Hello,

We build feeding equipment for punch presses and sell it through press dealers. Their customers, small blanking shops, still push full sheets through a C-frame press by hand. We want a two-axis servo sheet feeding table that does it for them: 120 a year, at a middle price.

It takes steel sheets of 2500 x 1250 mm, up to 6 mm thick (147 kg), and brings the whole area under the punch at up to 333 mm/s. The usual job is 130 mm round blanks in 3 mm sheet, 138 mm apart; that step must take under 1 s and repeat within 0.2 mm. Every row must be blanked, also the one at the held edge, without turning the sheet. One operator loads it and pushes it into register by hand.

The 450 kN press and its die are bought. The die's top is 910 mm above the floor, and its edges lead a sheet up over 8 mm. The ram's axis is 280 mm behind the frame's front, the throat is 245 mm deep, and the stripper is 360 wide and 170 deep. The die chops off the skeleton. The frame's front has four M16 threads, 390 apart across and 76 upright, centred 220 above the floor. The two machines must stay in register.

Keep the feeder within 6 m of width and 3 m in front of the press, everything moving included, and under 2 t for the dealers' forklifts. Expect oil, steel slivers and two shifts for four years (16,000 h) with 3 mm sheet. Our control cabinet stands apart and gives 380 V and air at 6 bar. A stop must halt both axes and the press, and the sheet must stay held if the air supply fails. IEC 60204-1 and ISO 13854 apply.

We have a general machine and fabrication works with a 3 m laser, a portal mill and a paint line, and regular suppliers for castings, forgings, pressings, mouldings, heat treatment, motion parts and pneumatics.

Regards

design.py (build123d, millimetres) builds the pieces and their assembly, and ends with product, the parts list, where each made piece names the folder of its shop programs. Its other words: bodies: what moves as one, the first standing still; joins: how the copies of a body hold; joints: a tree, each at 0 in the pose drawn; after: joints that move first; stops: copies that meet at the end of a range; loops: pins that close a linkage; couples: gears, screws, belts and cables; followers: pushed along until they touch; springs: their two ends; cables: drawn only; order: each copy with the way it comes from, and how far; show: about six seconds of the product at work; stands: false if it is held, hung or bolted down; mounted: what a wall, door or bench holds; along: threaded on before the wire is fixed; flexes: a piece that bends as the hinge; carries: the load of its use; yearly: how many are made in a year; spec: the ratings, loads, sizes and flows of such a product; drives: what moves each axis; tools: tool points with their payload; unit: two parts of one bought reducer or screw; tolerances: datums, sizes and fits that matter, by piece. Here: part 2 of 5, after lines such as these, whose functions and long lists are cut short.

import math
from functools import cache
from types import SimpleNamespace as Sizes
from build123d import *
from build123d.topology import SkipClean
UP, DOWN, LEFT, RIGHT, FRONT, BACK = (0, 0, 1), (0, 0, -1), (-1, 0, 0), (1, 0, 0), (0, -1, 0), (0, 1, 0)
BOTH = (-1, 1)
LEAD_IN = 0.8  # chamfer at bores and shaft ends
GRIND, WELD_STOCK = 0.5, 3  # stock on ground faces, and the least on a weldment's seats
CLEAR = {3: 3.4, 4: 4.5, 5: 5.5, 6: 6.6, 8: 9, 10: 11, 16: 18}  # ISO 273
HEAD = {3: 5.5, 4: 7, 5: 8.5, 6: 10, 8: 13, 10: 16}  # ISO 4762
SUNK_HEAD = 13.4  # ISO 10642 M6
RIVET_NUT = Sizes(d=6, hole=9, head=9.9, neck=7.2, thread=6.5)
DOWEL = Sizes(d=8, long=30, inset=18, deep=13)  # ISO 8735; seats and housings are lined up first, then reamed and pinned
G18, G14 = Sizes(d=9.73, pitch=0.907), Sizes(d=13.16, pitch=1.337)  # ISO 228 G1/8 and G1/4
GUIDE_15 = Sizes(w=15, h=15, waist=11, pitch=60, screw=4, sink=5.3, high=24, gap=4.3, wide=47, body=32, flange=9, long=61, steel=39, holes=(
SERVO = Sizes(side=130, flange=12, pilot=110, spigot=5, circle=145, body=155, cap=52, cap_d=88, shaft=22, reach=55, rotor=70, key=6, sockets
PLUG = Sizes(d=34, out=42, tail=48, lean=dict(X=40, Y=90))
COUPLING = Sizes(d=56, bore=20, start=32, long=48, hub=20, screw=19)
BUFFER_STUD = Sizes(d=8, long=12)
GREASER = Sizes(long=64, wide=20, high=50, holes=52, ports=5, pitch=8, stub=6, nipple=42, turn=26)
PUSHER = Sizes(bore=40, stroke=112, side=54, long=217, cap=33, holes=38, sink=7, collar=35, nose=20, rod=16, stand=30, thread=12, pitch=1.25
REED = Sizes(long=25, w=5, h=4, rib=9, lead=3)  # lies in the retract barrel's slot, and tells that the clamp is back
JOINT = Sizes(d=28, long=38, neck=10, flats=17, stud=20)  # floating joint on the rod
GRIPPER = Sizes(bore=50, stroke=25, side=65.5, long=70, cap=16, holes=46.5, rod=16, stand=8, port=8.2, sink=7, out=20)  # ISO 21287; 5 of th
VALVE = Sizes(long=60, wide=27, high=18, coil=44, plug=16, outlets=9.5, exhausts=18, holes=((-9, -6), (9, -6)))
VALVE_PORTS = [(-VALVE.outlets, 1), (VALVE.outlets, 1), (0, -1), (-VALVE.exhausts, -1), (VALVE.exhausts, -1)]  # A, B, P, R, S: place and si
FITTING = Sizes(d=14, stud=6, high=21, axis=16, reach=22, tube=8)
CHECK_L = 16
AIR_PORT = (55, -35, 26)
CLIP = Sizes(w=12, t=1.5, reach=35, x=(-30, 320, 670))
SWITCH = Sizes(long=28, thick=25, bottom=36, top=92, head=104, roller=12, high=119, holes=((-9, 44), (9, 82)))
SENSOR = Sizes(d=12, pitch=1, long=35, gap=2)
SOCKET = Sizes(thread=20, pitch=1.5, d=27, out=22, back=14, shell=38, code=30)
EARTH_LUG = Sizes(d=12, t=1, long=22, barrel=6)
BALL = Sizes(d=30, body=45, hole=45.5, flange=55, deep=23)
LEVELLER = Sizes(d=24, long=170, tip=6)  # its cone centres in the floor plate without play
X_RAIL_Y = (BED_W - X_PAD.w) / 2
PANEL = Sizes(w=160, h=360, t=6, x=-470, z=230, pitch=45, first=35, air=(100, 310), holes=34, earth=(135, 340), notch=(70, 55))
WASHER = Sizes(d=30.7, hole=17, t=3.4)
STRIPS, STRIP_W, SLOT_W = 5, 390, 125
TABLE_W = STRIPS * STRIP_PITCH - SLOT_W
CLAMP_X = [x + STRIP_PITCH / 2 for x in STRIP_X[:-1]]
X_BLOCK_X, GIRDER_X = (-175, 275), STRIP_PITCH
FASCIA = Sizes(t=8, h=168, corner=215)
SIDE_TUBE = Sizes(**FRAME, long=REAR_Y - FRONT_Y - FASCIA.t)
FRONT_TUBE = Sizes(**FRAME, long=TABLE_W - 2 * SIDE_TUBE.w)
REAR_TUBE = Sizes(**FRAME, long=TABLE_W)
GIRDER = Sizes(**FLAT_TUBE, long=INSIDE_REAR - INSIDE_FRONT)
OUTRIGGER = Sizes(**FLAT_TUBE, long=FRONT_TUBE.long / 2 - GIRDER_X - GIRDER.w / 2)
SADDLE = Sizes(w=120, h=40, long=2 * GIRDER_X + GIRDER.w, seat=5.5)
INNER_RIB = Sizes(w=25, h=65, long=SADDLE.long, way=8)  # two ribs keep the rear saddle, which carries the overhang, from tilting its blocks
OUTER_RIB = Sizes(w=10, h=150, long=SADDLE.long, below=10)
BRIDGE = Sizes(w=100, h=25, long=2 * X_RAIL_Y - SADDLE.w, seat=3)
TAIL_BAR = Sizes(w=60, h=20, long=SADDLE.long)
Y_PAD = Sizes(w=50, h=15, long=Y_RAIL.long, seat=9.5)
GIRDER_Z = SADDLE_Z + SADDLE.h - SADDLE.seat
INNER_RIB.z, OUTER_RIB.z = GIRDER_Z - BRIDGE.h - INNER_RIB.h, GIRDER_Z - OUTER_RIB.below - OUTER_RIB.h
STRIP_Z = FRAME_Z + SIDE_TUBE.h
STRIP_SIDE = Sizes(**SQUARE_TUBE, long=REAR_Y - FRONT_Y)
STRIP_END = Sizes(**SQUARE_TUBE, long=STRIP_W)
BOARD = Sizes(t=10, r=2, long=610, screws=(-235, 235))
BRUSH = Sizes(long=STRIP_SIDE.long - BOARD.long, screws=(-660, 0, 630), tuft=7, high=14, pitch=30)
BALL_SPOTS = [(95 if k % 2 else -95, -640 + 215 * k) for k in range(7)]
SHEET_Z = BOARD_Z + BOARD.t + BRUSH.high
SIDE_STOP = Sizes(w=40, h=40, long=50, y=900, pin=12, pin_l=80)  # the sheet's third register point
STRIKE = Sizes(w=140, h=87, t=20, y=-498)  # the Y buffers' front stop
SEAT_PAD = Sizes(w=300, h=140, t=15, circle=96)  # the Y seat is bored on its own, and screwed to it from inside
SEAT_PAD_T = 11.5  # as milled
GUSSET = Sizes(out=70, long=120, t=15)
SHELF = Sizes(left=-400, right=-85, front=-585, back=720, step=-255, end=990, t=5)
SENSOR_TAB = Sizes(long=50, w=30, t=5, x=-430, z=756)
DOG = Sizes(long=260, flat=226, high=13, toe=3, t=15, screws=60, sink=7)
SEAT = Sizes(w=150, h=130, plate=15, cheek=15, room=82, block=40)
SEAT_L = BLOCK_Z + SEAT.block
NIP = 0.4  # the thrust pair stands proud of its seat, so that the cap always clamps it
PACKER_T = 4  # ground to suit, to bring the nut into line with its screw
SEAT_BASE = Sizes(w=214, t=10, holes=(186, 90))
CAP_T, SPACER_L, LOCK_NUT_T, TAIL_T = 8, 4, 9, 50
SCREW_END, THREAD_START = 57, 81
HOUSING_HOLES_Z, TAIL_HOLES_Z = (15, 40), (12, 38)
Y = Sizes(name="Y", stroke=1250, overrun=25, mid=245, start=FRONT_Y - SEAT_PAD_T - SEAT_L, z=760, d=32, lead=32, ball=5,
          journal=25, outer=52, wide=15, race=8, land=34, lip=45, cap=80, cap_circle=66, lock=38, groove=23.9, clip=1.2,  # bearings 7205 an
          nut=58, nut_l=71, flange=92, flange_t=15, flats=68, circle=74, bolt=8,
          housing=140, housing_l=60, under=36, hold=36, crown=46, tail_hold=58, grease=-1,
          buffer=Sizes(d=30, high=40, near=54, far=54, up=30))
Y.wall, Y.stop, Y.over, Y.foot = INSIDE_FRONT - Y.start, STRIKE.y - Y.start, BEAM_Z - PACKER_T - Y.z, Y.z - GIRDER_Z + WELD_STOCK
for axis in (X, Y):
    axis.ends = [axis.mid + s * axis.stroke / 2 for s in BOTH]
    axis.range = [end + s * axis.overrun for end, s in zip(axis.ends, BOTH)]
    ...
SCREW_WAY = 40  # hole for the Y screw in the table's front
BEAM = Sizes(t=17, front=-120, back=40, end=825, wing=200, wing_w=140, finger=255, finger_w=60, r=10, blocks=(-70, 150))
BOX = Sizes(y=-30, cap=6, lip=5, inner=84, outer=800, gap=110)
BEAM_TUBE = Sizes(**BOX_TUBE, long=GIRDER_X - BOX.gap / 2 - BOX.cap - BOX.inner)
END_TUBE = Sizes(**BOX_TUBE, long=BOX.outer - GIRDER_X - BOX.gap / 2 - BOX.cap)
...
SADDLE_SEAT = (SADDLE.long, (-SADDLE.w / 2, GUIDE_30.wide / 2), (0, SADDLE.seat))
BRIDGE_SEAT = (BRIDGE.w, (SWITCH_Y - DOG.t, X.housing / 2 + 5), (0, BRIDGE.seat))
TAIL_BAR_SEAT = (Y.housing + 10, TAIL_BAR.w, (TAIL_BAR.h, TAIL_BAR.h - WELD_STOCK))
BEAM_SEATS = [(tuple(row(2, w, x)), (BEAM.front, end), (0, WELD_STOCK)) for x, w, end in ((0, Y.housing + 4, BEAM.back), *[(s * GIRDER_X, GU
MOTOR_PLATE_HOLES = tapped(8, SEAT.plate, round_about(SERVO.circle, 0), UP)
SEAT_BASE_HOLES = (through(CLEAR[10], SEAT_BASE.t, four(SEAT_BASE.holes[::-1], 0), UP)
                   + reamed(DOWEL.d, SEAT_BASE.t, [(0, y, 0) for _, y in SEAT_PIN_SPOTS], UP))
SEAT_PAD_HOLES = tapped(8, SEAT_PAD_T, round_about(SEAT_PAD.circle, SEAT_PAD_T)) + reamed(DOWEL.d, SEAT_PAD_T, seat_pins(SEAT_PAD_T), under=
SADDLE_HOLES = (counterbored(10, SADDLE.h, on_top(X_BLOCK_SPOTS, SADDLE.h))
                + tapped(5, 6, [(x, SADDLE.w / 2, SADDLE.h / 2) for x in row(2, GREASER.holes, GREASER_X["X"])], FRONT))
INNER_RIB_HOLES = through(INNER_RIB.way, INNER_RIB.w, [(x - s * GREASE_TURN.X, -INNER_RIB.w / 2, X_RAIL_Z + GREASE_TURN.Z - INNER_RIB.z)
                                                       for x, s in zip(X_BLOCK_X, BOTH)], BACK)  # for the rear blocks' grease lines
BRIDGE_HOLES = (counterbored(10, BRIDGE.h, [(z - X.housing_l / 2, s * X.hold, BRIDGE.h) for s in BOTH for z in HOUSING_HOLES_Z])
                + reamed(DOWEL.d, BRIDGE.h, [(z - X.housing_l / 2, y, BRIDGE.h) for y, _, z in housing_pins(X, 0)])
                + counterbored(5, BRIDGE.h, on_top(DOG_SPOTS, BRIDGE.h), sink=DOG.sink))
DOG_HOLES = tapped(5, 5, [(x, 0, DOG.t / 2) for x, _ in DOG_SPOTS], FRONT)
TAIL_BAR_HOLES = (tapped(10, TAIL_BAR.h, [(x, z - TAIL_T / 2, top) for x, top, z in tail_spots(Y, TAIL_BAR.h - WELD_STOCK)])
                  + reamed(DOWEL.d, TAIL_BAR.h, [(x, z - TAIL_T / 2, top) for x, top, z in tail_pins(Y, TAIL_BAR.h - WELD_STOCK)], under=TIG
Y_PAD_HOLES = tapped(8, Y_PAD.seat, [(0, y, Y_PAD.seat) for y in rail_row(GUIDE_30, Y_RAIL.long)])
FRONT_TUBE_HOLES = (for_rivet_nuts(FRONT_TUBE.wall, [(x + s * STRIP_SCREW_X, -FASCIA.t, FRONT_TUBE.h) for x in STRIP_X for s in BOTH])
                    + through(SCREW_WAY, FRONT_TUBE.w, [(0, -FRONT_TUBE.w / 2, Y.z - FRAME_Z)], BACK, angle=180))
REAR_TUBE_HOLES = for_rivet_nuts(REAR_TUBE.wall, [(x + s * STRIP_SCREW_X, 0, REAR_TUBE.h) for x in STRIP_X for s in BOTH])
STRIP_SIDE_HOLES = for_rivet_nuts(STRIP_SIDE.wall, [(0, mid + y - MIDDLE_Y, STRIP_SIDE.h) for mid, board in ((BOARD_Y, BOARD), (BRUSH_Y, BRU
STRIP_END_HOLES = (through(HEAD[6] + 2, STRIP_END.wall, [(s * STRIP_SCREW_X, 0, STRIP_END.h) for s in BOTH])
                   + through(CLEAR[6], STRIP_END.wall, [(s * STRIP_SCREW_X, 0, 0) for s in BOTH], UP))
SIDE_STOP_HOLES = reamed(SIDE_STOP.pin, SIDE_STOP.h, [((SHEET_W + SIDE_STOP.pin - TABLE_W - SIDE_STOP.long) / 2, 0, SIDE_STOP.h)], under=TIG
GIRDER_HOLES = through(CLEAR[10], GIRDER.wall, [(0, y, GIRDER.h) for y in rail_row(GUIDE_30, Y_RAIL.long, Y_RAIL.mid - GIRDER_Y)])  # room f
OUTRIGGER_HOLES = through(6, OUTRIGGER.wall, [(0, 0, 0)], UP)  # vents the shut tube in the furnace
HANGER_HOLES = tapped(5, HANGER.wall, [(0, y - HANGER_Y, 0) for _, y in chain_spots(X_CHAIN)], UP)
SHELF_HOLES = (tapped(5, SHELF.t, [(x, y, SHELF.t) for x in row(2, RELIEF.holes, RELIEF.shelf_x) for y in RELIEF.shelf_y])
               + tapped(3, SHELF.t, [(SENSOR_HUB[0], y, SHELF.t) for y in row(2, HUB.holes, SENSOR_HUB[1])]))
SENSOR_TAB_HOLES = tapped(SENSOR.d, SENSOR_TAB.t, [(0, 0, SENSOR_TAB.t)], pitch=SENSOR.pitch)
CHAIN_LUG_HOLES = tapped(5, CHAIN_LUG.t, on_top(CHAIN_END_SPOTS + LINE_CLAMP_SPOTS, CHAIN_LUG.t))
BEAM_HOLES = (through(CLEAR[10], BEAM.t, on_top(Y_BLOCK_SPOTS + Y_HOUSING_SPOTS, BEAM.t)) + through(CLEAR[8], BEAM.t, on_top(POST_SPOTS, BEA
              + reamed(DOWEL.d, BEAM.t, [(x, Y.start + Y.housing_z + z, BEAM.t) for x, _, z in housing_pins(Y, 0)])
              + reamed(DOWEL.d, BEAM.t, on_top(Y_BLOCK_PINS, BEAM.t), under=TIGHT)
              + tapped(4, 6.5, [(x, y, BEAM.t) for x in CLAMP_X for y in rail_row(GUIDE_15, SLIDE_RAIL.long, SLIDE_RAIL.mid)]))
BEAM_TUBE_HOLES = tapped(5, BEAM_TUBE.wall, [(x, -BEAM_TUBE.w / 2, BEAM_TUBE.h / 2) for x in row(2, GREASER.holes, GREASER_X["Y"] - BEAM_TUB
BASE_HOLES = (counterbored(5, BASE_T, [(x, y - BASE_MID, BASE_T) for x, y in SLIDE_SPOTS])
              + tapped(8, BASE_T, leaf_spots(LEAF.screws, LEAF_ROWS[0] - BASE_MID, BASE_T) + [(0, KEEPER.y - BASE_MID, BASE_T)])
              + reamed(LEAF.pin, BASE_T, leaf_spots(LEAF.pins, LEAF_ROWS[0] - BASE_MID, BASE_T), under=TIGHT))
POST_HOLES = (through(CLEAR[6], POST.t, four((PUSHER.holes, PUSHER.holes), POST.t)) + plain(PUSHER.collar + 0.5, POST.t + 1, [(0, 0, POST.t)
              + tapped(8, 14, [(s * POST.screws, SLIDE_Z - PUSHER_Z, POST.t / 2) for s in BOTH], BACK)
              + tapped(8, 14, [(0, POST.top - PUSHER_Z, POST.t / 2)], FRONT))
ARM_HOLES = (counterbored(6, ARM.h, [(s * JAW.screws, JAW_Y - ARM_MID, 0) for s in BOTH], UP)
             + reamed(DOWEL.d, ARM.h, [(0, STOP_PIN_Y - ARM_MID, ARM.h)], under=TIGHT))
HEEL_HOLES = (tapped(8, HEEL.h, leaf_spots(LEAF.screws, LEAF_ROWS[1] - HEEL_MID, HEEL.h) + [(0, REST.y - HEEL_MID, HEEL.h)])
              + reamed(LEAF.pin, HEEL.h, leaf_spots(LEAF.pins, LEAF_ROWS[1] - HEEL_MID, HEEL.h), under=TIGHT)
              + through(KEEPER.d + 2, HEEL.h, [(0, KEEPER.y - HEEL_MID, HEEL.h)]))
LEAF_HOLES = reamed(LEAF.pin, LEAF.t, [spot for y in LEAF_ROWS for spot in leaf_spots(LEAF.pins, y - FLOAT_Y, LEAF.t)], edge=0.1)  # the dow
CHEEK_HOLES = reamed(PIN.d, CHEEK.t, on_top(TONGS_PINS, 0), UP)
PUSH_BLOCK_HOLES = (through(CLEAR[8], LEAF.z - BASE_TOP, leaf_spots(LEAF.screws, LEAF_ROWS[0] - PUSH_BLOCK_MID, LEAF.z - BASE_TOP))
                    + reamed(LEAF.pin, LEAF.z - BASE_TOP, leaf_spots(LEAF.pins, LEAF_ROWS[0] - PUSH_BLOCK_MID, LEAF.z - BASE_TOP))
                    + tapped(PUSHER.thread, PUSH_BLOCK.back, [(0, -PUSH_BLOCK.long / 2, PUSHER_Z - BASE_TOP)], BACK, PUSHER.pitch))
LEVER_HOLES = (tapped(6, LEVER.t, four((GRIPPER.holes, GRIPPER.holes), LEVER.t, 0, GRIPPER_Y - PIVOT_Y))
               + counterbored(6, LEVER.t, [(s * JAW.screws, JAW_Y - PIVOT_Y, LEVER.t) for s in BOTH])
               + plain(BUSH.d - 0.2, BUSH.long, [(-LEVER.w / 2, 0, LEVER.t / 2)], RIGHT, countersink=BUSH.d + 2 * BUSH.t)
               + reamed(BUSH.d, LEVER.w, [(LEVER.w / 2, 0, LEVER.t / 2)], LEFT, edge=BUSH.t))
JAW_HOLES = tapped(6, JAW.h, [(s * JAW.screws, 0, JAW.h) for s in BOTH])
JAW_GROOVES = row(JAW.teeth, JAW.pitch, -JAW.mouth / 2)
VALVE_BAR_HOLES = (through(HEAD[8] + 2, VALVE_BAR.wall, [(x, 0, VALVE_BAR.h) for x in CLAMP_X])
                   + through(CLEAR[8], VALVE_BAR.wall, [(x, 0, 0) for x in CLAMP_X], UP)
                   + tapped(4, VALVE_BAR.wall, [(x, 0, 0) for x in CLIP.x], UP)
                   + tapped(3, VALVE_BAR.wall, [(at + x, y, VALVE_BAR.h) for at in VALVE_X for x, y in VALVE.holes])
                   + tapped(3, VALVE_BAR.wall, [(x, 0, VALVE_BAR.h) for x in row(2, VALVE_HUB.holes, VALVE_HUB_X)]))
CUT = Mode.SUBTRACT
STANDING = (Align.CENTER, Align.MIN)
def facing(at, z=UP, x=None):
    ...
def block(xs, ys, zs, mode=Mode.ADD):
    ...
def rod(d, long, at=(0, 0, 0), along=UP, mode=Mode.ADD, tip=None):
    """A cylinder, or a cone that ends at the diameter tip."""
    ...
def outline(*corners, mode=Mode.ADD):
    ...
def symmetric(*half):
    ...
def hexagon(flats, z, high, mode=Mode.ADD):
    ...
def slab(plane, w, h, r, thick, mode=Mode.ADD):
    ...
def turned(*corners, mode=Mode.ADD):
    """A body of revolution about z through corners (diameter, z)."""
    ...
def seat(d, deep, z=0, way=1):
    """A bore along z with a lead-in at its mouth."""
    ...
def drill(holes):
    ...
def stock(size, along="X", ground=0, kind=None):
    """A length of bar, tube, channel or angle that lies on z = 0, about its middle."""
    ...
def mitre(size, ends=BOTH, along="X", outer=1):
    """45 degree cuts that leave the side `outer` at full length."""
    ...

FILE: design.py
# Screw drives
@cache
def make_motor_plate():  # takes a 130 servo flange: pilot 110, M8 on 145
    with BuildPart() as piece:
        block(SEAT.w, SEAT.h, (0, SEAT.plate))
        seat(SERVO.pilot, SEAT.plate)
        drill(MOTOR_PLATE_HOLES)
    return piece.part


@cache
def make_seat_cheek():
    with BuildPart() as piece:
        block(SEAT.room, SEAT.h, (0, SEAT.cheek))
    return piece.part


@cache
def make_seat_base():
    with BuildPart() as piece:
        slab(Plane.XY, SEAT_L, SEAT_BASE.w, 5, SEAT_BASE.t)
        drill(SEAT_BASE_HOLES)
    return piece.part


@cache
def make_seat_gusset():
    with BuildPart() as piece:
        with BuildSketch():
            outline((0, 0), (GUSSET.out, 0), (GUSSET.out, 10), (10, GUSSET.long), (0, GUSSET.long))
        extrude(amount=GUSSET.t)
    return piece.part


@cache
def make_y_seat_pad():
    with BuildPart() as piece:
        slab(Plane.XY, SEAT_PAD.w, SEAT_PAD.h, 5, SEAT_PAD_T)
        rod(SCREW_WAY, SEAT_PAD_T, mode=CUT)
        drill(SEAT_PAD_HOLES)
    return piece.part


def make_bearing_block(a):
    with BuildPart() as piece:
        block(SEAT.w, SEAT.h, (0, SEAT.block))
        seat(a.outer, 2 * a.wide - NIP)
        rod(a.lip, SEAT.block, mode=CUT)
        drill(bearing_block_holes(a))
    return piece.part


def make_bearing_cap(a):
    with BuildPart() as piece:
        rod(a.cap, CAP_T)
        rod(a.lip, CAP_T, mode=CUT)
        chamfer(piece.faces().sort_by(Axis.Z)[-1].edges(), LEAD_IN)
        drill(cap_holes(a))
    return piece.part


def make_spacer(a):
    with BuildPart() as piece:
        rod(a.land - 2, SPACER_L)
        chamfer(piece.edges().sort_by(Axis.Z)[-1], LEAD_IN)
        seat(a.journal + 0.1, SPACER_L, SPACER_L, -1)
    return piece.part


def make_nut_housing(a):
    with BuildPart() as piece:
        block(a.housing, (-a.under, a.over), (0, a.housing_l))
        seat(a.nut, a.housing_l, a.housing_l, -1)
        drill(housing_holes(a))
    return piece.part


def make_packer(a):
    near, far = HOUSING_HOLES_Z
    with BuildPart() as piece:
        slab(Plane.XY, a.housing, near + far, 3, PACKER_T)
        with GridLocations(2 * a.hold, far - near, 2, 2):
            rod(CLEAR[10], PACKER_T, mode=CUT)
        with GridLocations(2 * (a.hold - DOWEL.inset), far - near, 2, 2):  # it fits over the dowels either way round
            rod(CLEAR[DOWEL.d], PACKER_T, mode=CUT)
    return piece.part


def make_tail_support(a):  # the bearing's outer ring floats in the bore
    with BuildPart() as piece:
        block(a.housing, (-a.foot, a.crown), (0, TAIL_T))
        seat(a.outer, TAIL_T)
        drill(tail_holes(a))
    return piece.part


# Table
@cache
def make_saddle_bar():
    with BuildPart() as piece:
        stock(SADDLE)
        block(*SADDLE_SEAT, CUT)
        drill(SADDLE_HOLES)
    return piece.part


@cache
def make_inner_saddle_rib():
    with BuildPart() as piece:
        stock(INNER_RIB)
        drill(INNER_RIB_HOLES)
    return piece.part


@cache
def make_outer_saddle_rib():
    with BuildPart() as piece:
        stock(OUTER_RIB)
    return piece.part


@cache
def make_nut_bridge():
    with BuildPart() as piece:
        stock(BRIDGE, "Y")
        block(*BRIDGE_SEAT, CUT)
        drill(BRIDGE_HOLES)
    return piece.part


@cache
def make_switch_dog():
    with BuildPart() as piece:
        with BuildSketch():
            symmetric((DOG.long / 2, 0), (DOG.long / 2, -DOG.toe), (DOG.flat / 2, -DOG.high))
        extrude(amount=DOG.t)
        drill(DOG_HOLES)
    return piece.part


@cache
def make_tail_bar():
    with BuildPart() as piece:
        stock(TAIL_BAR)
        block(*TAIL_BAR_SEAT, CUT)
        drill(TAIL_BAR_HOLES)
    return piece.part


@cache
def make_girder():
    with BuildPart() as piece:
        stock(GIRDER, "Y")
        drill(GIRDER_HOLES)
    return piece.part


@cache
def make_outrigger():
    with BuildPart() as piece:
        stock(OUTRIGGER)
        drill(OUTRIGGER_HOLES)
    return piece.part


@cache
def make_y_rail_pad(master=False):
    with BuildPart() as piece:
        stock(Y_PAD, "Y")
        for spans in Y_MASTER_SEATS if master else Y_PAD_SEATS:
            block(*spans, CUT)
        drill(Y_PAD_HOLES)
    return piece.part


@cache
def make_fascia():
    with BuildPart() as piece:
        with BuildSketch():
            symmetric((TABLE_W / 2, 0), (TABLE_W / 2, -SIDE_TUBE.h), (TABLE_W / 2 - FASCIA.corner, -FASCIA.h))
            with Locations((0, Y.z - STRIP_Z)):
                Circle(SEAT_PAD.circle / 2 + 10, mode=CUT)  # room for the seat pad's taps
        extrude(amount=FASCIA.t)
    return piece.part


@cache
def make_front_tube():
    with BuildPart() as piece:
        stock(FRONT_TUBE)
        drill(FRONT_TUBE_HOLES)
    return piece.part


@cache
def make_rear_tube():
    with BuildPart() as piece:
        stock(REAR_TUBE)
        mitre(REAR_TUBE)
        drill(REAR_TUBE_HOLES)
    return piece.part


@cache
def make_side_tube():
    with BuildPart() as piece:
        stock(SIDE_TUBE, "Y")
        mitre(SIDE_TUBE, [1], "Y")
    return piece.part


@cache
def make_strip_side(outer):
    with BuildPart() as piece:
        stock(STRIP_SIDE, "Y")
        mitre(STRIP_SIDE, BOTH, "Y", outer)
        drill(STRIP_SIDE_HOLES)
    return piece.part


@cache
def make_strip_end():
    with BuildPart() as piece:
        stock(STRIP_END)
        mitre(STRIP_END)
        drill(STRIP_END_HOLES)
    return piece.part


@cache
def make_side_stop_lug():
    with BuildPart() as piece:
        stock(SIDE_STOP)
        drill(SIDE_STOP_HOLES)
    return piece.part


@cache
def make_strike_plate():
    with BuildPart() as piece:
        with BuildSketch():
            Rectangle(STRIKE.w, STRIKE.h, align=STANDING)
            with Locations((0, STRIKE.h)):
                SlotCenterToCenter(2 * (GIRDER_Z + STRIKE.h - Y.z), SCREW_WAY, rotation=90, mode=CUT)
        extrude(amount=STRIKE.t)
    return piece.part


@cache
def make_top_board():
    with BuildPart() as piece:
        slab(Plane.XY, STRIP_W, BOARD.long, BOARD.r, BOARD.t)
        drill(board_holes(BOARD))
    return piece.part


@cache
def make_cable_shelf():
    with BuildPart() as piece:
        block((SHELF.left, SHELF.right), (SHELF.front, SHELF.back), (0, SHELF.t))
        block((SHELF.step, SHELF.right), (SHELF.back, SHELF.end), (0, SHELF.t))
        fillet(piece.edges().filter_by(Axis.Z), 10)
        with Locations(*[(x, s * X_RAIL_Y + y) for x, y in X_BLOCK_SPOTS if x < 0 for s in BOTH]):  # the blocks' screws go in through these
            rod(HEAD[10] + 4, SHELF.t, mode=CUT)
        drill(SHELF_HOLES)
    return piece.part


@cache
def make_chain_hanger():
    with BuildPart() as piece:
        stock(HANGER, "Y")
        drill(HANGER_HOLES)
    return piece.part


@cache
def make_chain_lug(root):  # carries an end of the Y chain and its line clamp, root from where it is welded on
    with BuildPart() as piece:
        block((CHAIN_LUG.front, CHAIN_LUG.back), (-root, Y_CHAIN.w / 2), (0, CHAIN_LUG.t))
        fillet(piece.edges().filter_by(Axis.Z).group_by(Axis.Y)[-1], 3)
        drill(CHAIN_LUG_HOLES)
    return piece.part


@cache
def make_sensor_tab():
    with BuildPart() as piece:
        block((SENSOR_TAB.w / 2 - SENSOR_TAB.long, SENSOR_TAB.w / 2), SENSOR_TAB.w, (0, SENSOR_TAB.t))
        fillet(piece.edges().filter_by(Axis.Z), 4)
        drill(SENSOR_TAB_HOLES)
    return piece.part


# Clamp beam and clamps
@cache
def make_clamp_beam():  # wings for the rear blocks, fingers for the slide rails
    with BuildPart() as piece:
        with BuildSketch() as plan:
            symmetric((BEAM.end, BEAM.front), (BEAM.end, BEAM.back))
            with GridLocations(2 * GIRDER_X, 0, 2, 1):
                Rectangle(BEAM.wing_w, BEAM.wing, align=STANDING)
            with Locations(*[(x, 0) for x in CLAMP_X]):
                Rectangle(BEAM.finger_w, BEAM.finger, align=STANDING)
            fillet(plan.vertices(), BEAM.r)
        extrude(amount=BEAM.t)
        for spans in BEAM_SEATS:
            block(*spans, CUT)
        drill(BEAM_HOLES)
    return piece.part


@cache
def make_beam_tube():
    with BuildPart() as piece:
        stock(BEAM_TUBE)
        drill(BEAM_TUBE_HOLES)
    return piece.part


@cache
def make_beam_end_tube():
    with BuildPart() as piece:
        stock(END_TUBE)
    return piece.part


@cache
def make_finger_tube():
    with BuildPart() as piece:
        stock(FINGER_TUBE, "Y")
    return piece.part


@cache
def make_beam_cap(end):  # shuts a tube, but for a vent; beside a block it runs on under the wing
    with BuildPart() as piece:
        block((BOX_FRONT - BOX.lip, end), (0, BEAM_TUBE.h), (0, BOX.cap))
        rod(8, BOX.cap, (BOX.y, BEAM_TUBE.h / 2, 0), mode=CUT)
    return piece.part


@cache
def make_clamp_base():
    with BuildPart() as piece:
        stock(BASE, "Y", 2 * GRIND)
        drill(BASE_HOLES)
    return piece.part


@cache
def make_cylinder_post():  # takes an ISO 15552 cylinder of 40 bore
    foot, shoulder, top = SLIDE_Z - PUSHER_Z, POST.shoulder - PUSHER_Z, POST.top - PUSHER_Z
    with BuildPart() as piece:
        with BuildSketch() as face:
            symmetric((POST.w / 2, foot), (POST.w / 2, shoulder), (POST.neck / 2, shoulder), (POST.neck / 2, top))
            fillet(face.vertices().group_by(Axis.Y)[1], 6)
        extrude(amount=POST.t)
        drill(POST_HOLES)
    return piece.part


@cache
def make_clamp_arm():
    with BuildPart() as piece:
        stock(ARM, "Y")
        drill(ARM_HOLES)
    return piece.part


@cache
def make_push_block():
    with BuildPart() as piece:
        stock(PUSH_BLOCK, "Y")
        block(PUSH_BLOCK.w, (PUSH_BLOCK.back - PUSH_BLOCK.long / 2, PUSH_BLOCK.long), (LEAF.z - BASE_TOP, PUSH_BLOCK.h), CUT)
        drill(PUSH_BLOCK_HOLES)
    return piece.part


@cache
def make_arm_heel():
    with BuildPart() as piece:
        stock(HEEL, "Y")
        drill(HEEL_HOLES)
    return piece.part


@cache
def make_arm_cheek():  # it laps the lever's side all the way, so that no finger gets under the tail
    with BuildPart() as piece:
        with BuildSketch() as side:
            outline(*CHEEK.edge)
            fillet(side.vertices(), CHEEK.r)
        extrude(amount=CHEEK.t)
        drill(CHEEK_HOLES)
    return piece.part


@cache
def make_arm_web():
    with BuildPart() as piece:
        block(ARM.w, (0, ARM_WEB.long), (0, ARM_WEB.t))
    return piece.part


def leaf_holes(apart, y, d):
    with Locations(*leaf_spots(apart, y, 0)):
        Circle(d / 2, mode=CUT)


@cache
def make_float_leaf():  # a hinge without play
    with BuildPart() as piece:
        with BuildSketch():
            RectangleRounded(LEAF.w, LEAF.free + 2 * LEAF.held, 2)
            for y in LEAF_ROWS:
                leaf_holes(LEAF.screws, y - FLOAT_Y, CLEAR[8])
        extrude(amount=LEAF.t)
        drill(LEAF_HOLES)
    return piece.part


@cache
def make_leaf_clamp():
    with BuildPart() as piece:
        with BuildSketch():
            RectangleRounded(LEAF.w, LEAF.held, 2)
            leaf_holes(LEAF.screws, 0, CLEAR[8])
            leaf_holes(LEAF.pins, 0, CLEAR[LEAF.pin])
        extrude(amount=LEAF.clamp)
    return piece.part


@cache
def make_jaw_lever():
    tail, tip = GRIPPER_Y - PIVOT_Y, TIP_Y - PIVOT_Y
    with BuildPart() as piece:
        with BuildSketch() as plan:
            symmetric((LEVER.w / 2, tail - LEVER.tail), (LEVER.w / 2, tip - LEVER.nose - LEVER.blend), (JAW.long / 2, tip - LEVER.nose), (JAW.long / 2, tip))
            fillet(plan.vertices(), 4)
            with Locations((0, tail)):
                Circle(EYE.d / 2 + 2, mode=CUT)
        extrude(amount=LEVER.t)
        drill(LEVER_HOLES)
    return piece.part


def crown_drop(y, r=CROWN.r):
    return r - math.sqrt(r ** 2 - (y - CROWN.y) ** 2)


@cache
def make_jaw(crowned=False):
    with BuildPart() as piece:
        stock(JAW)
        chamfer(piece.edges().group_by(Axis.Z)[-1].sort_by(Axis.Y)[-1], JAW.mouth)  # leads a sagging sheet in
        if crowned:
            rod(2 * CROWN.r, 2 * JAW.long, (-JAW.long, CROWN.y, JAW.h - CROWN.r), RIGHT, Mode.INTERSECT)
        with BuildSketch(Plane.YZ):  # serrations
            with Locations(*[(y, JAW.h - crowned * crown_drop(y)) for y in JAW_GROOVES]):
                outline((-JAW.pitch / 2, JAW.pitch / 2 - JAW.deep), (0, -JAW.deep), (JAW.pitch / 2, JAW.pitch / 2 - JAW.deep))
        extrude(amount=JAW.long / 2, both=True, mode=CUT)
        drill(JAW_HOLES)
    return piece.part


@cache
def make_pivot_pin():
    d, groove = PIN.d - PIN.play, TONGS_W + 0.2
    end = groove + PIN.slot + PIN.end
    with BuildPart() as piece:
        turned((0, -PIN.head_t), (PIN.head, -PIN.head_t), (PIN.head, 0), (d, 0), (d, groove), (PIN.groove, groove), (PIN.groove, groove + PIN.slot),
               (d, groove + PIN.slot), (d, end - LEAD_IN), (d - 2 * LEAD_IN, end), (PIN.centre[0], end), (0, end - PIN.centre[1]))
        fillet(piece.edges().filter_by(GeomType.CIRCLE).filter_by_position(Axis.Z, 0, 1).sort_by(SortBy.RADIUS)[0], PIN.r)
    return piece.part


@cache
def make_rod_eye():  # its slot takes up the lever's arc
    with BuildPart() as piece:
        turned((0, -EYE.long), (EYE.d, -EYE.long), (EYE.d, 0), (EYE.root, 0), (EYE.root, EYE.relief), (EYE.thread, EYE.relief),
               (EYE.thread, EYE.stud - 1), (EYE.thread - 2, EYE.stud), (0, EYE.stud))
        with BuildSketch(Plane.YZ):
            with Locations((0, CROSS_PIN_Z - EYE_Z)):
                SlotOverall(*EYE.slot)
        extrude(amount=EYE.d, both=True, mode=CUT)
        for s in BOTH:  # spanner flats
            block((s * EYE.flats / 2, s * EYE.d), EYE.d, (-EYE.long, EYE.flat - EYE.long), CUT)
        chamfer([edge for flat in piece.faces().filter_by(Axis.X) for rim in flat.inner_wires() for edge in rim.edges()], EYE.lead_in)
    return piece.part


@cache
def make_valve_bar():
    with BuildPart() as piece:
        stock(VALVE_BAR)
        drill(VALVE_BAR_HOLES)
    return piece.part


# Bought: fasteners
@cache
def make_cap_screw(d, long):  # ISO 4762
    with BuildPart() as piece:
        turned((0, -long), (0.85 * d, -long), (d, 0.075 * d - long), (d, 0), (HEAD[d], 0), (HEAD[d], 0.9 * d), (HEAD[d] - 0.2 * d, d), (0, d))
        hexagon({3: 2.5, 4: 3, 5: 4, 6: 5, 8: 6, 10: 8}[d], 0.45 * d, d, CUT)
    return piece.part


@cache
def make_sunk_screw():  # ISO 10642 M6 x 25
    with BuildPart() as piece:
        turned((0, -25), (4.8, -25), (6, -24.4), (6, (6 - SUNK_HEAD) / 2), (SUNK_HEAD, 0), (0, 0))
        hexagon(4, -3, 3, CUT)
    return piece.part


@cache
def make_rivet_nut(long):
    n = RIVET_NUT
    with BuildPart() as piece:
        turned((n.neck, 0), (n.head, 0), (n.hole, (n.hole - n.head) / 2), (n.hole, -long), (n.d, -long), (n.d, n.thread - long), (n.neck, n.thread - long))
    return piece.part


@cache
def make_tie_washer():
    with BuildPart() as piece:
        rod(WASHER.d, WASHER.t)
        rod(WASHER.hole, WASHER.t, mode=CUT)
    return piece.part


@cache
def make_tie_bolt():  # ISO 4017 M16 x 35
    with BuildPart() as piece:
        hexagon(24, 0, 10)
        rod(16, 35, along=DOWN)
    return piece.part


@cache
def make_nut(d, flats, high):
    with BuildPart() as piece:
        hexagon(flats, 0, high)
        turned((d, 0), (flats - 1, 0), (1.2 * flats, 0.07 * flats), (1.2 * flats, high - 0.07 * flats), (flats - 1, high), (d, high), mode=Mode.INTERSECT)
    return piece.part


@cache
def make_levelling_screw():
    s = LEVELLER
    with BuildPart() as piece:
        turned((0, 0), (s.tip, 0), (s.d, (s.d - s.tip) / 2), (s.d, s.long - 2), (s.d - 4, s.long), (0, s.long))
        hexagon(12, s.long - 10, 10, CUT)
    return piece.part


@cache
def make_rest_screw():  # ISO 4026
    with BuildPart() as piece:
        rod(REST.d, REST.long, along=DOWN)
        chamfer(piece.edges().sort_by(Axis.Z)[0], 0.6)
        hexagon(4, -5, 5, CUT)
    return piece.part


@cache
def make_keeper_screw():
    k = KEEPER
    with BuildPart() as piece:
        turned((0, -k.stud), (k.thread - 1.2, -k.stud), (k.thread, 0.6 - k.stud), (k.thread, 0), (k.d, 0), (k.d, k.long), (k.head, k.long), (k.head, k.long + k.high), (0, k.long + k.high))
        hexagon(5, k.long + 3, k.high, CUT)
    return piece.part


@cache
def make_dowel(long, d=DOWEL.d):
    with BuildPart() as piece:
        rod(d, long)
        chamfer(piece.edges().filter_by(GeomType.CIRCLE), LEAD_IN)
    return piece.part


@cache
def make_circlip(groove, thick):  # DIN 471
    with BuildPart() as piece:
        with BuildSketch():
            Circle(0.58 * groove + 1)
            with Locations((0, 0.56 * groove + 1)):
                RectangleRounded(0.3 * groove + 4, 0.14 * groove + 2.4, 1)
            Circle(groove / 2, mode=CUT)
            Rectangle(0.08 * groove, groove, align=STANDING, mode=CUT)
        extrude(amount=thick)
    return piece.part


@cache
def make_bush():
    b = BUSH
    with BuildPart() as piece:
        turned((PIN.d, b.t), (b.flange, b.t), (b.flange, 0), (b.d, 0), (b.d, b.lead_in[0] - b.long), (b.d - 2 * b.lead_in[1], -b.long), (PIN.d, -b.long))
        fillet(piece.edges().filter_by(GeomType.CIRCLE).group_by(Axis.Z)[-1].sort_by(SortBy.RADIUS)[0], 0.9 * b.t)
        block(b.joint, (-b.flange, 0), (-b.long, b.t), CUT)
    return piece.part


# Bought: guides and screw drives
def rail_section(g, long, play=0, mode=Mode.ADD):
    w, waist = g.w / 2 + play, g.waist / 2 + play
    with BuildSketch(Plane.YZ) as section:
        symmetric((w, 0), (w, 0.45 * g.h), (waist, 0.58 * g.h), (waist, 0.68 * g.h), (w, 0.8 * g.h), (w, 0.95 * g.h + play), (w - 0.05 * g.h, g.h + play))
    extrude(section.sketch, amount=long / 2, both=True, mode=mode)


def make_rail(g, long, shift=0):
    with BuildPart() as piece:
        rail_section(g, long)
        with Locations(*[(x, 0, g.h) for x in rail_row(g, long - 2 * shift, shift)]):
            CounterBoreHole(CLEAR[g.screw] / 2, HEAD[g.screw] / 2 + 0.5, g.sink)
    return piece.part

def make_guide_block(g):
    with BuildPart() as piece:
        block(g.steel, g.body, (g.gap, g.high))
        block(g.steel, g.wide, (g.high - g.flange, g.high))
        chamfer(piece.edges().filter_by(Axis.X).group_by(Axis.Z)[-1], 0.5)
        block(g.long, g.body - 2, (g.gap, g.high - 2))  # end caps and wipers
        rod(0.16 * g.high, g.high / 4, grease_port(g), LEFT)
        if g is GUIDE_15:  # an elbow nipple, reached from above
            rod(5, 12, grease_port(g)[:2] + (g.h + 1.2,), (0, math.sin(math.radians(20)), math.cos(math.radians(20))))
        rail_section(g, g.long, 0.1, CUT)
        with Locations(*four(g.holes, g.high)):
            rod(g.thread, g.flange, along=DOWN, mode=CUT)
    return piece.part


def ball_track(a):
    """One lead of the screw, with its two grooves."""
    with BuildPart() as turn:
        rod(a.d, a.lead)
        for start in (90, 270):
            for z in (-a.lead / 4, 3 * a.lead / 4):
                path = Edge.make_helix(a.lead, a.lead, a.d / 2 + 1).moved(Location((0, 0, z), (0, 0, start + 20)))
                with BuildSketch(Plane(origin=path @ 0, z_dir=Vector(UP).cross(path @ 0))):
                    Circle(a.ball / 2 + 0.5)
                sweep(path=path, is_frenet=True, mode=CUT)
    return turn.part


def make_ball_screw(a):
    leads = int((a.float_z - a.shoulder - 8) // a.lead)
    first, last = a.shoulder + 4, a.shoulder + 4 + leads * a.lead
    groove, turn, fit = a.float_z + a.wide, ball_track(a).solid(), a.journal + 0.015  # the tail bearing is pressed on, m5; the thrust pair slides on, h5, and the lock nut clamps it
    with BuildPart() as head:
        turned((0, SCREW_END), (COUPLING.bore - 1, SCREW_END), (COUPLING.bore, SCREW_END + 0.5), (COUPLING.bore, THREAD_START), (a.journal - 2, THREAD_START), (a.journal, THREAD_START + 1),
               (a.journal, a.shoulder), (a.d, a.shoulder), (a.d, first), (0, first))
        block((0, -COUPLING.bore / 2 - 2), SERVO.key, (SCREW_END + 3, THREAD_START - 3))  # DIN 6885 key
    with BuildPart() as tail:
        turned((0, last), (a.d, last), (a.d, a.float_z), (fit, a.float_z), (fit, groove), (a.groove, groove), (a.groove, groove + a.clip + 0.1),
               (a.journal, groove + a.clip + 0.1), (a.journal, groove + 4.5), (a.journal - 1, groove + 5), (0, groove + 5))
    with SkipClean():
        return head.solid().fuse(*[Pos(0, 0, first + k * a.lead) * turn for k in range(leads)], tail.solid(), glue=True)


def make_ball_nut(a):
    with BuildPart() as piece:
        with BuildSketch():
            Circle(a.flange / 2)
            Rectangle(a.flange + 2, a.flats, mode=Mode.INTERSECT)
            with Locations(*nut_spots(a, 0)):
                Circle(CLEAR[a.bolt] / 2, mode=CUT)
        extrude(amount=a.flange_t)
        rod(a.nut - 0.04, a.nut_l - a.flange_t, along=DOWN)
        chamfer(piece.edges().sort_by(Axis.Z)[0], LEAD_IN)
        rod(a.d + 0.4, a.nut_l, (0, 0, a.flange_t), DOWN, CUT)
        rod(7, 9, (*a.elbow[:2], a.flange_t))  # elbow for the grease line
        rod(6, 8, a.elbow, (a.grease, 0, 0))
    return piece.part


def make_outer_ring(a):  # with the seals
    with BuildPart() as piece:
        turned((a.land + 0.2, 1), (a.lip - 1, 1), (a.lip - 1, 0), (a.outer - 2, 0), (a.outer, 1), (a.outer, a.wide - 1), (a.outer - 2, a.wide),
               (a.lip - 1, a.wide), (a.lip - 1, a.wide - 1), (a.land + 0.2, a.wide - 1))
        rod(a.outer + a.journal - a.land, a.wide - 4, (0, 0, 2), mode=CUT)
        with Locations((0, 0, a.wide / 2)):
            Torus((a.outer + a.journal) / 4, a.race / 2 + 0.02, mode=CUT)
    return piece.part


def make_inner_ring(a):
    with BuildPart() as piece:
        turned((a.journal, 1), (a.journal + 2, 0), (a.land, 0), (a.land, a.wide), (a.journal + 2, a.wide), (a.journal, a.wide - 1))
        with Locations((0, 0, a.wide / 2)), PolarLocations((a.outer + a.journal) / 4, 12, 15):
            Sphere(a.race / 2)
    return piece.part


def make_lock_nut(a):
    with BuildPart() as piece:
        with BuildSketch():
            Circle(a.lock / 2)
            Circle(a.journal / 2, mode=CUT)
            with PolarLocations(a.lock / 2, 4):
                Rectangle(4, 5, mode=CUT)
        extrude(amount=LOCK_NUT_T)
    return piece.part


@cache
def make_coupling():
    c = COUPLING
    with BuildPart() as piece:
        turned((SERVO.shaft, 0), (c.d, 0), (c.d, c.hub), (c.d - 8, c.hub), (c.d - 8, c.long - c.hub), (c.d, c.long - c.hub), (c.d, c.long),
               (c.bore, c.long), (c.bore, c.long / 2), (SERVO.shaft, c.long / 2))
        block((0, -SERVO.shaft / 2 - 3), SERVO.key, (0, c.long), CUT)  # keyway
        for z in (c.hub / 2, c.long - c.hub / 2):  # each hub is slit, with a screw across
            block((0, c.d), 1.5, (z - c.hub / 2, z + c.hub / 2), CUT)
            rod(5, c.d, (c.screw, 0, z), FRONT, CUT)
            rod(CLEAR[5], c.d, (c.screw, 0, z), BACK, CUT)
            rod(HEAD[5] + 1, c.d, (c.screw, 9, z), BACK, CUT)
    return piece.part


@cache
def make_servo_case():
    m = SERVO
    with BuildPart() as piece:
        slab(Plane.XY, m.side, m.side, 8, -m.flange)
        with BuildSketch(Plane.XY.offset(-m.flange)):  # the stator's frame, fluted for the flange screws
            Rectangle(m.side - 2, m.side - 2)
            with GridLocations(m.side, m.side, 2, 2):
                RectangleRounded(46, 46, 10, mode=CUT)
            with PolarLocations(m.side / 2 - 1, 4):
                with GridLocations(0, 60, 1, 2):
                    Rectangle(3, 4, mode=CUT)
        extrude(amount=m.flange + 22 - m.body)
        with BuildSketch(Plane.XY.offset(-m.body)):  # rear shield
            Rectangle(m.side, m.side)
            with GridLocations(m.side, m.side, 2, 2):
                RectangleRounded(43, 43, 9, mode=CUT)
        extrude(amount=22)
        turned((0, -m.body), (m.cap_d + 12, -m.body), (m.cap_d + 12, -m.body - 6), (m.cap_d, -m.body - 8), (m.cap_d - 6, 6 - m.body - m.cap),
               (m.cap_d - 18, -m.body - m.cap), (44, -m.body - m.cap), (44, 1 - m.body - m.cap), (0, 1 - m.body - m.cap))  # encoder cap
        with Locations(*round_about(m.cap_d + 26, -m.body, (0, 90, 180, 270))):
            rod(9, 4, along=DOWN)
        for out, z in m.sockets:
            block((14 - out, -out - 4), 36, (z - 17, z + 17))
            rod(m.socket, 12, (-out - 4, 0, z), LEFT)
        with Locations(*round_about(m.circle, 0)):
            rod(CLEAR[8], m.flange, along=DOWN, mode=CUT)
        rod(m.pilot - 0.04, m.spigot)
        rod(m.shaft + 0.2, m.body, (0, 0, m.spigot), DOWN, CUT)
        rod(m.rotor + 1, m.body - 49, (0, 0, -19.5), DOWN, CUT)
    return piece.part


@cache
def make_servo_rotor():
    m = SERVO
    with BuildPart() as piece:
        rod(m.shaft, m.reach + m.body - 6, (0, 0, m.reach), DOWN)
        chamfer(piece.edges().sort_by(Axis.Z)[-1], LEAD_IN)
        rod(m.rotor, m.body - 50, (0, 0, -20), DOWN)
        block((0, -m.shaft / 2 - 2.5), m.key, (m.reach - 40, m.reach - 3))  # DIN 6885 key
    return piece.part


@cache
def make_motor_plug():
    with BuildPart() as piece:
        turned((SERVO.socket, 0), (PLUG.d + 4, 0), (PLUG.d + 4, 14), (PLUG.d - 2, 16), (PLUG.d - 2, 20), (PLUG.d, 20), (PLUG.d, PLUG.out + 12), (PLUG.d - 10, PLUG.out + 17),
               (0, PLUG.out + 17), (0, 13), (SERVO.socket, 13))
        rod(22, PLUG.tail, (0, 0, PLUG.out), RIGHT)
        rod(27, 12, (PLUG.tail - 16, 0, PLUG.out), RIGHT)
    return piece.part


def make_buffer(a):
    with BuildPart() as piece:
        rod(a.buffer.d, a.buffer.high)
        fillet(piece.edges().sort_by(Axis.Z)[-1], 3)
        rod(BUFFER_STUD.d, BUFFER_STUD.long, along=DOWN)
    return piece.part


@cache
def make_grease_block():
    g = GREASER
    with BuildPart() as piece:
        block(g.long, g.wide, (0, g.high))
        rod(9, 5, (0, g.wide / 2, g.nipple), BACK)
        rod(6.5, 12, (0, g.wide / 2, g.nipple), BACK)
        with GridLocations(g.pitch, 0, g.ports, 1):
            rod(6.5, g.high + g.stub)
        with GridLocations(g.holes, 0, 2, 1):
            rod(CLEAR[5], g.high, mode=CUT)
    return piece.part


# Bought: table top
@cache
def make_brush_panel():
    holes = board_holes(BRUSH)
    bare = [(at, BALL.flange / 2 + 5) for at in BALL_SPOTS] + [(hole["at"][:2], 11) for hole in holes]
    field = [(x, y) for x in row(STRIP_W // BRUSH.pitch, BRUSH.pitch) for y in row(BRUSH.long // BRUSH.pitch, BRUSH.pitch)]
    with BuildPart() as piece:
        with BuildSketch():
            Rectangle(STRIP_W, BRUSH.long)
            with Locations(*BALL_SPOTS):
                Circle(BALL.hole / 2, mode=CUT)
        extrude(amount=BOARD.t)
        drill(holes)
        with Locations(*[(*at, BOARD.t) for at in field if all(math.dist(at, spot) > r for spot, r in bare)]):
            rod(BRUSH.tuft, BRUSH.high)
    return piece.part


@cache
def make_ball_unit():
    with BuildPart() as piece:
        turned((0, -BALL.deep), (BALL.body - 14, -BALL.deep), (BALL.body, -BOARD.t - 3), (BALL.hole + 0.04, -BOARD.t), (BALL.hole + 0.04, 0),
               (BALL.flange, 0), (BALL.flange, 3), (BALL.body - 4, 4), (BALL.d, 9), (0, 9))
        with Locations((0, 0, BRUSH.high - BALL.d / 2)):
            Sphere(BALL.d / 2)
    return piece.part


# Bought: air
@cache
def make_pusher_barrel():
    p = PUSHER
    with BuildPart() as piece:
        with BuildSketch(Plane.XY.offset(-p.cap)):
            Circle(p.bore / 2 + 3.5)
            with PolarLocations(p.holes / math.sqrt(2) - 4, 4, 45):
                SlotOverall(21, 13)
            with Locations((-p.side / 2, 0)):  # the switch's slot
                Rectangle(p.side / 2, REED.rib, align=(Align.MIN, Align.CENTER))
                Rectangle(2 * REED.h, REED.w, mode=CUT)
            Circle(p.bore / 2, mode=CUT)
            with GridLocations(p.holes, p.holes, 2, 2):
                Circle(3, mode=CUT)
        extrude(amount=2 * p.cap - p.long)
    return piece.part


@cache
def make_pusher_cap(front):
    p = PUSHER
    with BuildPart() as piece:
        slab(Plane.XY, p.side, p.side, 6, -p.cap)
        rod(p.collar, p.nose if front else 4)
        if front:
            rod(p.rod + 0.1, p.cap + p.nose, (0, 0, -p.cap), mode=CUT)
        with GridLocations(p.holes, p.holes, 2, 2):
            if front:
                rod(6, 18, along=DOWN, mode=CUT)
            else:
                CounterBoreHole(CLEAR[6] / 2, HEAD[6] / 2 + 0.5, p.sink)
        rod(G14.d, 10, (0, p.side / 2, -p.cap / 2), FRONT, CUT)
    return piece.part


@cache
def make_pusher_rod():
    p = PUSHER
    with BuildPart() as piece:
        rod(p.bore - 0.1, p.long - 2 * p.cap - p.stroke, (0, 0, -p.cap), DOWN)
        rod(p.rod, p.cap + p.stand + p.stroke, (0, 0, -p.cap))
        for s in BOTH:  # spanner flats
            block((s * 6.5, s * p.rod), p.rod, (p.stand + p.stroke - 7, p.stand + p.stroke), CUT)
        rod(p.thread, p.stud, (0, 0, p.stand + p.stroke))
        chamfer(piece.edges().sort_by(Axis.Z)[-1], LEAD_IN)
    return piece.part


@cache
def make_floating_joint():
    j = JOINT
    with BuildPart() as piece:
        hexagon(j.flats, 0, j.neck)
        turned((0, j.neck), (j.d - 6, j.neck), (j.d, j.neck + 3), (j.d, j.long - 9), (j.d - 6, j.long - 6), (0, j.long - 6))
        hexagon(j.flats, j.long - 6, 6)
        rod(PUSHER.thread, j.stud, (0, 0, j.long))
        rod(PUSHER.thread, j.stud, mode=CUT)
    return piece.part


@cache
def make_gripper_body():
    g = GRIPPER
    with BuildPart() as piece:
        with BuildSketch():
            RectangleRounded(g.side, g.side, 8)
            with PolarLocations(g.side / 2, 3, 0, 270):  # sensor slots
                with GridLocations(0, 20, 1, 2):
                    Rectangle(7, 5, mode=CUT)
            with GridLocations(g.holes, g.holes, 2, 2):
                Circle(CLEAR[6] / 2, mode=CUT)
        extrude(amount=g.long)
        with Locations(*four((g.holes, g.holes), g.long)):
            rod(HEAD[6] + 1, g.sink, along=DOWN, mode=CUT)
        rod(g.bore, g.long - 2 * g.cap, (0, 0, g.cap), mode=CUT)
        rod(g.rod + 0.1, g.cap, mode=CUT)
        for z in (g.port, g.long - g.port):
            rod(G18.d, 8, (0, -g.side / 2, z), BACK, CUT)
    return piece.part


@cache
def make_gripper_rod():
    g = GRIPPER
    top = g.long - g.cap + g.stand
    with BuildPart() as piece:
        rod(g.rod, top)
        rod(g.bore - 0.1, g.long - 2 * g.cap - g.stroke, (0, 0, top), DOWN)
        rod(EYE.thread, 17, mode=CUT)
    return piece.part


@cache
def make_valve_body():
    with BuildPart() as piece:
        block(VALVE.long, VALVE.wide, (0, VALVE.high))
        chamfer(piece.edges().filter_by(Axis.X), 0.6)
        for x, s in VALVE_PORTS:
            rod(G18.d, 8, (x, s * VALVE.wide / 2, VALVE.high / 2), (0, -s, 0), CUT)
        with Locations(*VALVE.holes):
            rod(CLEAR[3], VALVE.high, mode=CUT)
    return piece.part


@cache
def make_valve_coil():
    start = VALVE.long / 2
    with BuildPart() as piece:
        block((start, start + VALVE.coil), VALVE.wide - 3, (0.5, VALVE.high))
        fillet(piece.edges().filter_by(Axis.X), 2)
        slab(Plane.XY.offset(VALVE.high).shift_origin((start + VALVE.coil - 16, 0, VALVE.high)), 20, 20, 3, VALVE.plug)
    return piece.part


@cache
def make_fitting(arms=0, size=G18.d):
    """A push-in fitting: straight, an elbow (one arm) or a tee (two)."""
    f = FITTING
    with BuildPart() as piece:
        rod(size, f.stud, along=DOWN)
        hexagon(f.d if size == G18.d else f.d + 3, 0, 5)
        rod(f.d - 0.5, f.high - 5 + 3 * bool(arms), (0, 0, 5))
        for way in (RIGHT, LEFT)[:arms]:
            rod(f.d - 1.5, f.reach, (0, 0, f.axis), way)
            rod(f.tube, 8, (way[0] * (f.reach - 8), 0, f.axis), way, CUT)
        if not arms:
            rod(f.tube, 8, (0, 0, f.high), DOWN, CUT)
        if size == G14.d:  # the needle of a flow control
            turned((0, f.high + 3), (10, f.high + 3), (10, f.high + 7), (5, f.high + 7), (5, f.high + 13), (9, f.high + 13), (9, f.high + 19), (0, f.high + 19))
    return piece.part


@cache
def make_silencer():
    with BuildPart() as piece:
        rod(G18.d, FITTING.stud, along=DOWN)
        hexagon(12, 0, 4)
        rod(10, 3, (0, 0, 4), tip=7)
        rod(4, 9)  # the throttle's needle
    return piece.part


@cache
def make_check_valve():
    with BuildPart() as piece:
        rod(G18.d, FITTING.stud, along=DOWN)
        hexagon(FITTING.d, 0, CHECK_L)
        rod(G18.d, 8, (0, 0, CHECK_L), DOWN, CUT)
    return piece.part


@cache
def make_tube_clip():
    eye = (-CLIP.w / 2, -CLIP.reach, FITTING.tube / 2)
    with BuildPart() as piece:
        block(CLIP.w, (-CLIP.reach, CLIP.w / 2), (-CLIP.t, 0))
        rod(FITTING.tube + 2 * CLIP.t, CLIP.w, eye, RIGHT)
        rod(FITTING.tube, CLIP.w, eye, RIGHT, CUT)
        rod(CLEAR[4], CLIP.t, along=DOWN, mode=CUT)
    return piece.part


@cache
def make_air_unit():  # lockable shut-off, filter, regulator with gauge, and soft-start and dump valve, on a wall plate
    with BuildPart() as piece:
        block(50, (-30, 10), (0, 4))
        slab(Plane.XZ.offset(15).shift_origin((0, -15, 26)), 50, 52, 5, 40)
        rod(38, 60, (0, -55, 28), FRONT)
        rod(22, 40, (0, -15, 36), BACK)
        rod(40, 16, (0, -35, 52))
        for s in BOTH:
            block((s * 25, s * AIR_PORT[0]), (-53, -17), (6, 46))
            rod(24, 28, (s * 40, -17, 26), BACK)  # the shut-off's knob and the dump valve's coil
            rod(G18.d, 8, (s * AIR_PORT[0], *AIR_PORT[1:]), (-s, 0, 0), CUT)
            rod(CLEAR[5], 4, (s * PANEL.holes / 2, 0, 0), mode=CUT)
    return piece.part


# Bought: electrics
@cache
def make_limit_switch():
    s = SWITCH
    with BuildPart() as piece:
        slab(Plane.XY.offset(s.bottom), s.long, s.thick, 2, s.top - s.bottom)
        rod(15, 8, (0, 0, s.bottom), DOWN)
        block(12.2, 8.2, (s.top - 15, s.top), CUT)
        for x, z in s.holes:
            rod(CLEAR[4], s.thick, (x, s.thick / 2, z), FRONT, CUT)
    return piece.part


@cache
def make_switch_head():
    s = SWITCH
    with BuildPart() as piece:
        slab(Plane.XY.offset(s.top), s.long - 2, s.thick, 3, s.head - s.top)
        block(12.2, 8.2, (s.top, s.head), CUT)
    return piece.part


@cache
def make_switch_plunger():
    s = SWITCH
    with BuildPart() as piece:
        block(s.roller, 8, (s.top - 10, s.high - s.roller / 2))
        rod(s.roller, 8, (0, 4, s.high - s.roller / 2), FRONT)
    return piece.part


@cache
def make_sensor():
    with BuildPart() as piece:
        rod(SENSOR.d, SENSOR.long, along=DOWN)
        chamfer(piece.edges().filter_by(GeomType.CIRCLE), 0.6)
    return piece.part


@cache
def make_reed_switch():
    with BuildPart() as piece:
        block((0, REED.h), REED.w, REED.long)
    return piece.part


def make_distributor(hub):
    with BuildPart() as piece:
        slab(Plane.XY, hub.long, hub.wide, 5, hub.high)
        with GridLocations(hub.pitch, 0, hub.ports, 1):
            rod(9, hub.high + hub.plug)
        with GridLocations(hub.holes, 0, 2, 1):
            rod(CLEAR[3], hub.high, mode=CUT)
    return piece.part


@cache
def make_socket(number):  # no two have their second key at the same angle, IEC 60204-1 13.4.5
    with BuildPart() as piece:
        rod(SOCKET.thread, SOCKET.back, along=DOWN)
        rod(17, SOCKET.shell - 8, along=DOWN)  # back shell
        hexagon(15, -SOCKET.shell, 8)  # gland nut
        hexagon(SOCKET.d, 0, 5)
        rod(23, SOCKET.out)
        rod(18, 12, (0, 0, SOCKET.out), DOWN, CUT)
        block(3, (7.5, 10), (SOCKET.out - 12, SOCKET.out))
        with Locations(Rot(0, 0, number * SOCKET.code)):
            block(1.5, (7.5, 10), (SOCKET.out - 12, SOCKET.out))
    return piece.part


@cache
def make_earth_lug():
    e = EARTH_LUG
    with BuildPart() as piece:
        rod(e.d, e.t)
        block((0, e.long), e.barrel - 1, (0, e.t))
        rod(e.barrel, e.long / 2, (e.long / 2, 0, (e.barrel + e.t) / 2), RIGHT)
        rod(6.4, e.t, mode=CUT)
    return piece.part


@cache
def make_strain_relief():
    with BuildPart() as piece:
        slab(Plane.XY, RELIEF.long, RELIEF.t, 3, X_CHAIN.h)
        for lane in vars(LANE).values():
            rod(12 if lane == LANE.power else 8, RELIEF.t, (lane, -RELIEF.t / 2, X_CHAIN.h / 2), BACK, CUT)
        with GridLocations(RELIEF.holes, 0, 2, 1):
            rod(CLEAR[5], X_CHAIN.h, mode=CUT)
    return piece.part


@cache
def make_line_clamp():
    c = LINE_CLAMP
    with BuildPart() as piece:
        slab(Plane.XY, c.t, Y_CHAIN.w, 3, Y_CHAIN.h)
        for s in BOTH:
            rod(8, c.t, (-c.t / 2, s * c.lane, Y_CHAIN.h / 2), RIGHT, CUT)
            rod(CLEAR[5], Y_CHAIN.h, (0, s * c.holes / 2, 0), mode=CUT)
    return piece.part


@cache
def make_cable_tie():
    c, (thick, wide) = CABLE_TIE, CABLE_TIE.inside
    with BuildPart() as piece:
        slab(Plane.XY, thick + 2 * c.t, wide + 2 * c.t, 4 + c.t, c.w)
        block(8, (0, wide / 2 + 7), (0, c.w))
        slab(Plane.XY, thick, wide, 4, c.w, CUT)
    return piece.part


def make_chain_end(c):
    """A drag chain's end bracket with its first link; the chain runs on along x."""
    ear = CHAIN_EAR
    with BuildPart() as piece:
        with BuildSketch(Plane.XZ) as side:
            outline((ear.long, 0), (c.link, 0), (c.link, c.h), (ear.long, c.h))
            fillet(side.vertices().group_by(Axis.X)[-1], 0.4 * c.h)
        extrude(amount=c.w / 2, both=True)
        block((0, c.link), c.w - 2 * c.wall, (ear.t, c.h - ear.t), CUT)
        block((c.link - c.h / 2, c.link), c.w - 2 * c.wall, (0, c.h), CUT)
        block((0, ear.long), c.w, (0, ear.t))
        for x, y in chain_spots(c):
            rod(CLEAR[5], ear.t, (x - c.end, y - c.across, 0), mode=CUT)
    return piece.part


@cache
def make_press_frame():
    p = PRESS
    front = Plane.XZ.offset(-p.crown)
    with BuildPart() as piece:
        with BuildSketch(Plane.YZ) as side:
            outline((p.front, 0), (p.back, 0), (p.back, p.top), (p.crown, p.top), (p.crown, p.chin), (p.neck, p.chin), (p.neck, p.lintel), (p.throat, p.lintel), (p.throat, p.bed), (p.front, p.bed))
            for corner, r in (((p.neck, p.chin), p.r), ((p.throat, p.lintel), p.r), ((p.throat, p.bed), 10), ((p.back, p.top), 3 * p.r)):
                fillet(side.vertices().sort_by_distance(corner)[0], r)
        extrude(amount=p.w / 2, both=True)
        block(p.w - 4, (GIB.y, p.neck), GIB.z)
        block(2 * p.way, (p.crown, RAM.back + 0.1), (p.bed + 100, p.chin), CUT)  # the ram's way
        block(2 * p.way, (RAM.back, p.back - 400), (p.bed + 20, p.lintel), CUT)  # between the uprights
        block(p.w - 60, (p.throat + 60, p.back - 150), (p.top - 200, p.top), CUT)  # the motor's well
        slab(front.shift_origin((0, p.crown, BOSS.z)), BOSS.w, BOSS.w, 30, BOSS.t)
        slab(Plane.XZ.offset(BOSS.t - p.crown).shift_origin((CAM_COVER.x, p.crown - BOSS.t, BOSS.z)), CAM_COVER.w, CAM_COVER.h, 20, CAM_COVER.t)
        slab(Plane((20, COVER_Y, BOSS.z - 45)), 76, 90, 20, 88)  # hood over the crank's end
        block(2 * p.foot, (p.front, p.back), (0, 40))
        for s in BOTH:
            for y in (-42, 652):  # lifting holes
                rod(70, 30, (s * p.w / 2, y, p.top - 85), (-s, 0, 0), CUT)
            slab(Plane(facing((s * p.w / 2, 960, 1810), (s, 0, 0))), 350, 470, 15, 5)  # service doors
        for x, z, _ in TIE_SPOTS:
            rod(16, 30, (x, p.front, z), BACK, CUT)
        rod(6, 12, PRESS_EARTH, BACK, CUT)
        for y in (p.front + 100, p.back):  # gussets of the feet
            with BuildSketch(Plane.XZ.offset(-y)):
                symmetric((p.foot, 40), (p.w / 2, 190))
            extrude(amount=30)
        for z in (876, 1022):  # pegs for the light curtain
            rod(24, 70, (-p.w / 2, 600, z), LEFT)
        slab(Plane(facing((-p.w / 2, *OIL_GAUGE), LEFT)), 36, 130, 15, 12)  # oil gauge
        rod(12, 270, (-p.w / 2 - 4, 700, p.bed))  # oil pipe
        fall, mouth = math.tan(math.radians(CHUTE.slope)), SCRAP.front - DIE.relief
        for plane, start, end, z, wide in ((Plane.XZ, -CHUTE.blank / 2, p.w / 2, CHUTE.z, CHUTE.blank), (Plane.YZ, mouth, p.back, p.bed - 30, CHUTE.scrap)):
            low, throat = z - (end - start) * fall, start + CHUTE.blank
            with BuildSketch(plane):
                outline((start, z), (end, low), (end, low + CHUTE.high), (throat, z + CHUTE.high - CHUTE.blank * fall), (throat, SHEET_Z), (start, SHEET_Z))
            extrude(amount=wide / 2, both=True, mode=CUT)
    return piece.part
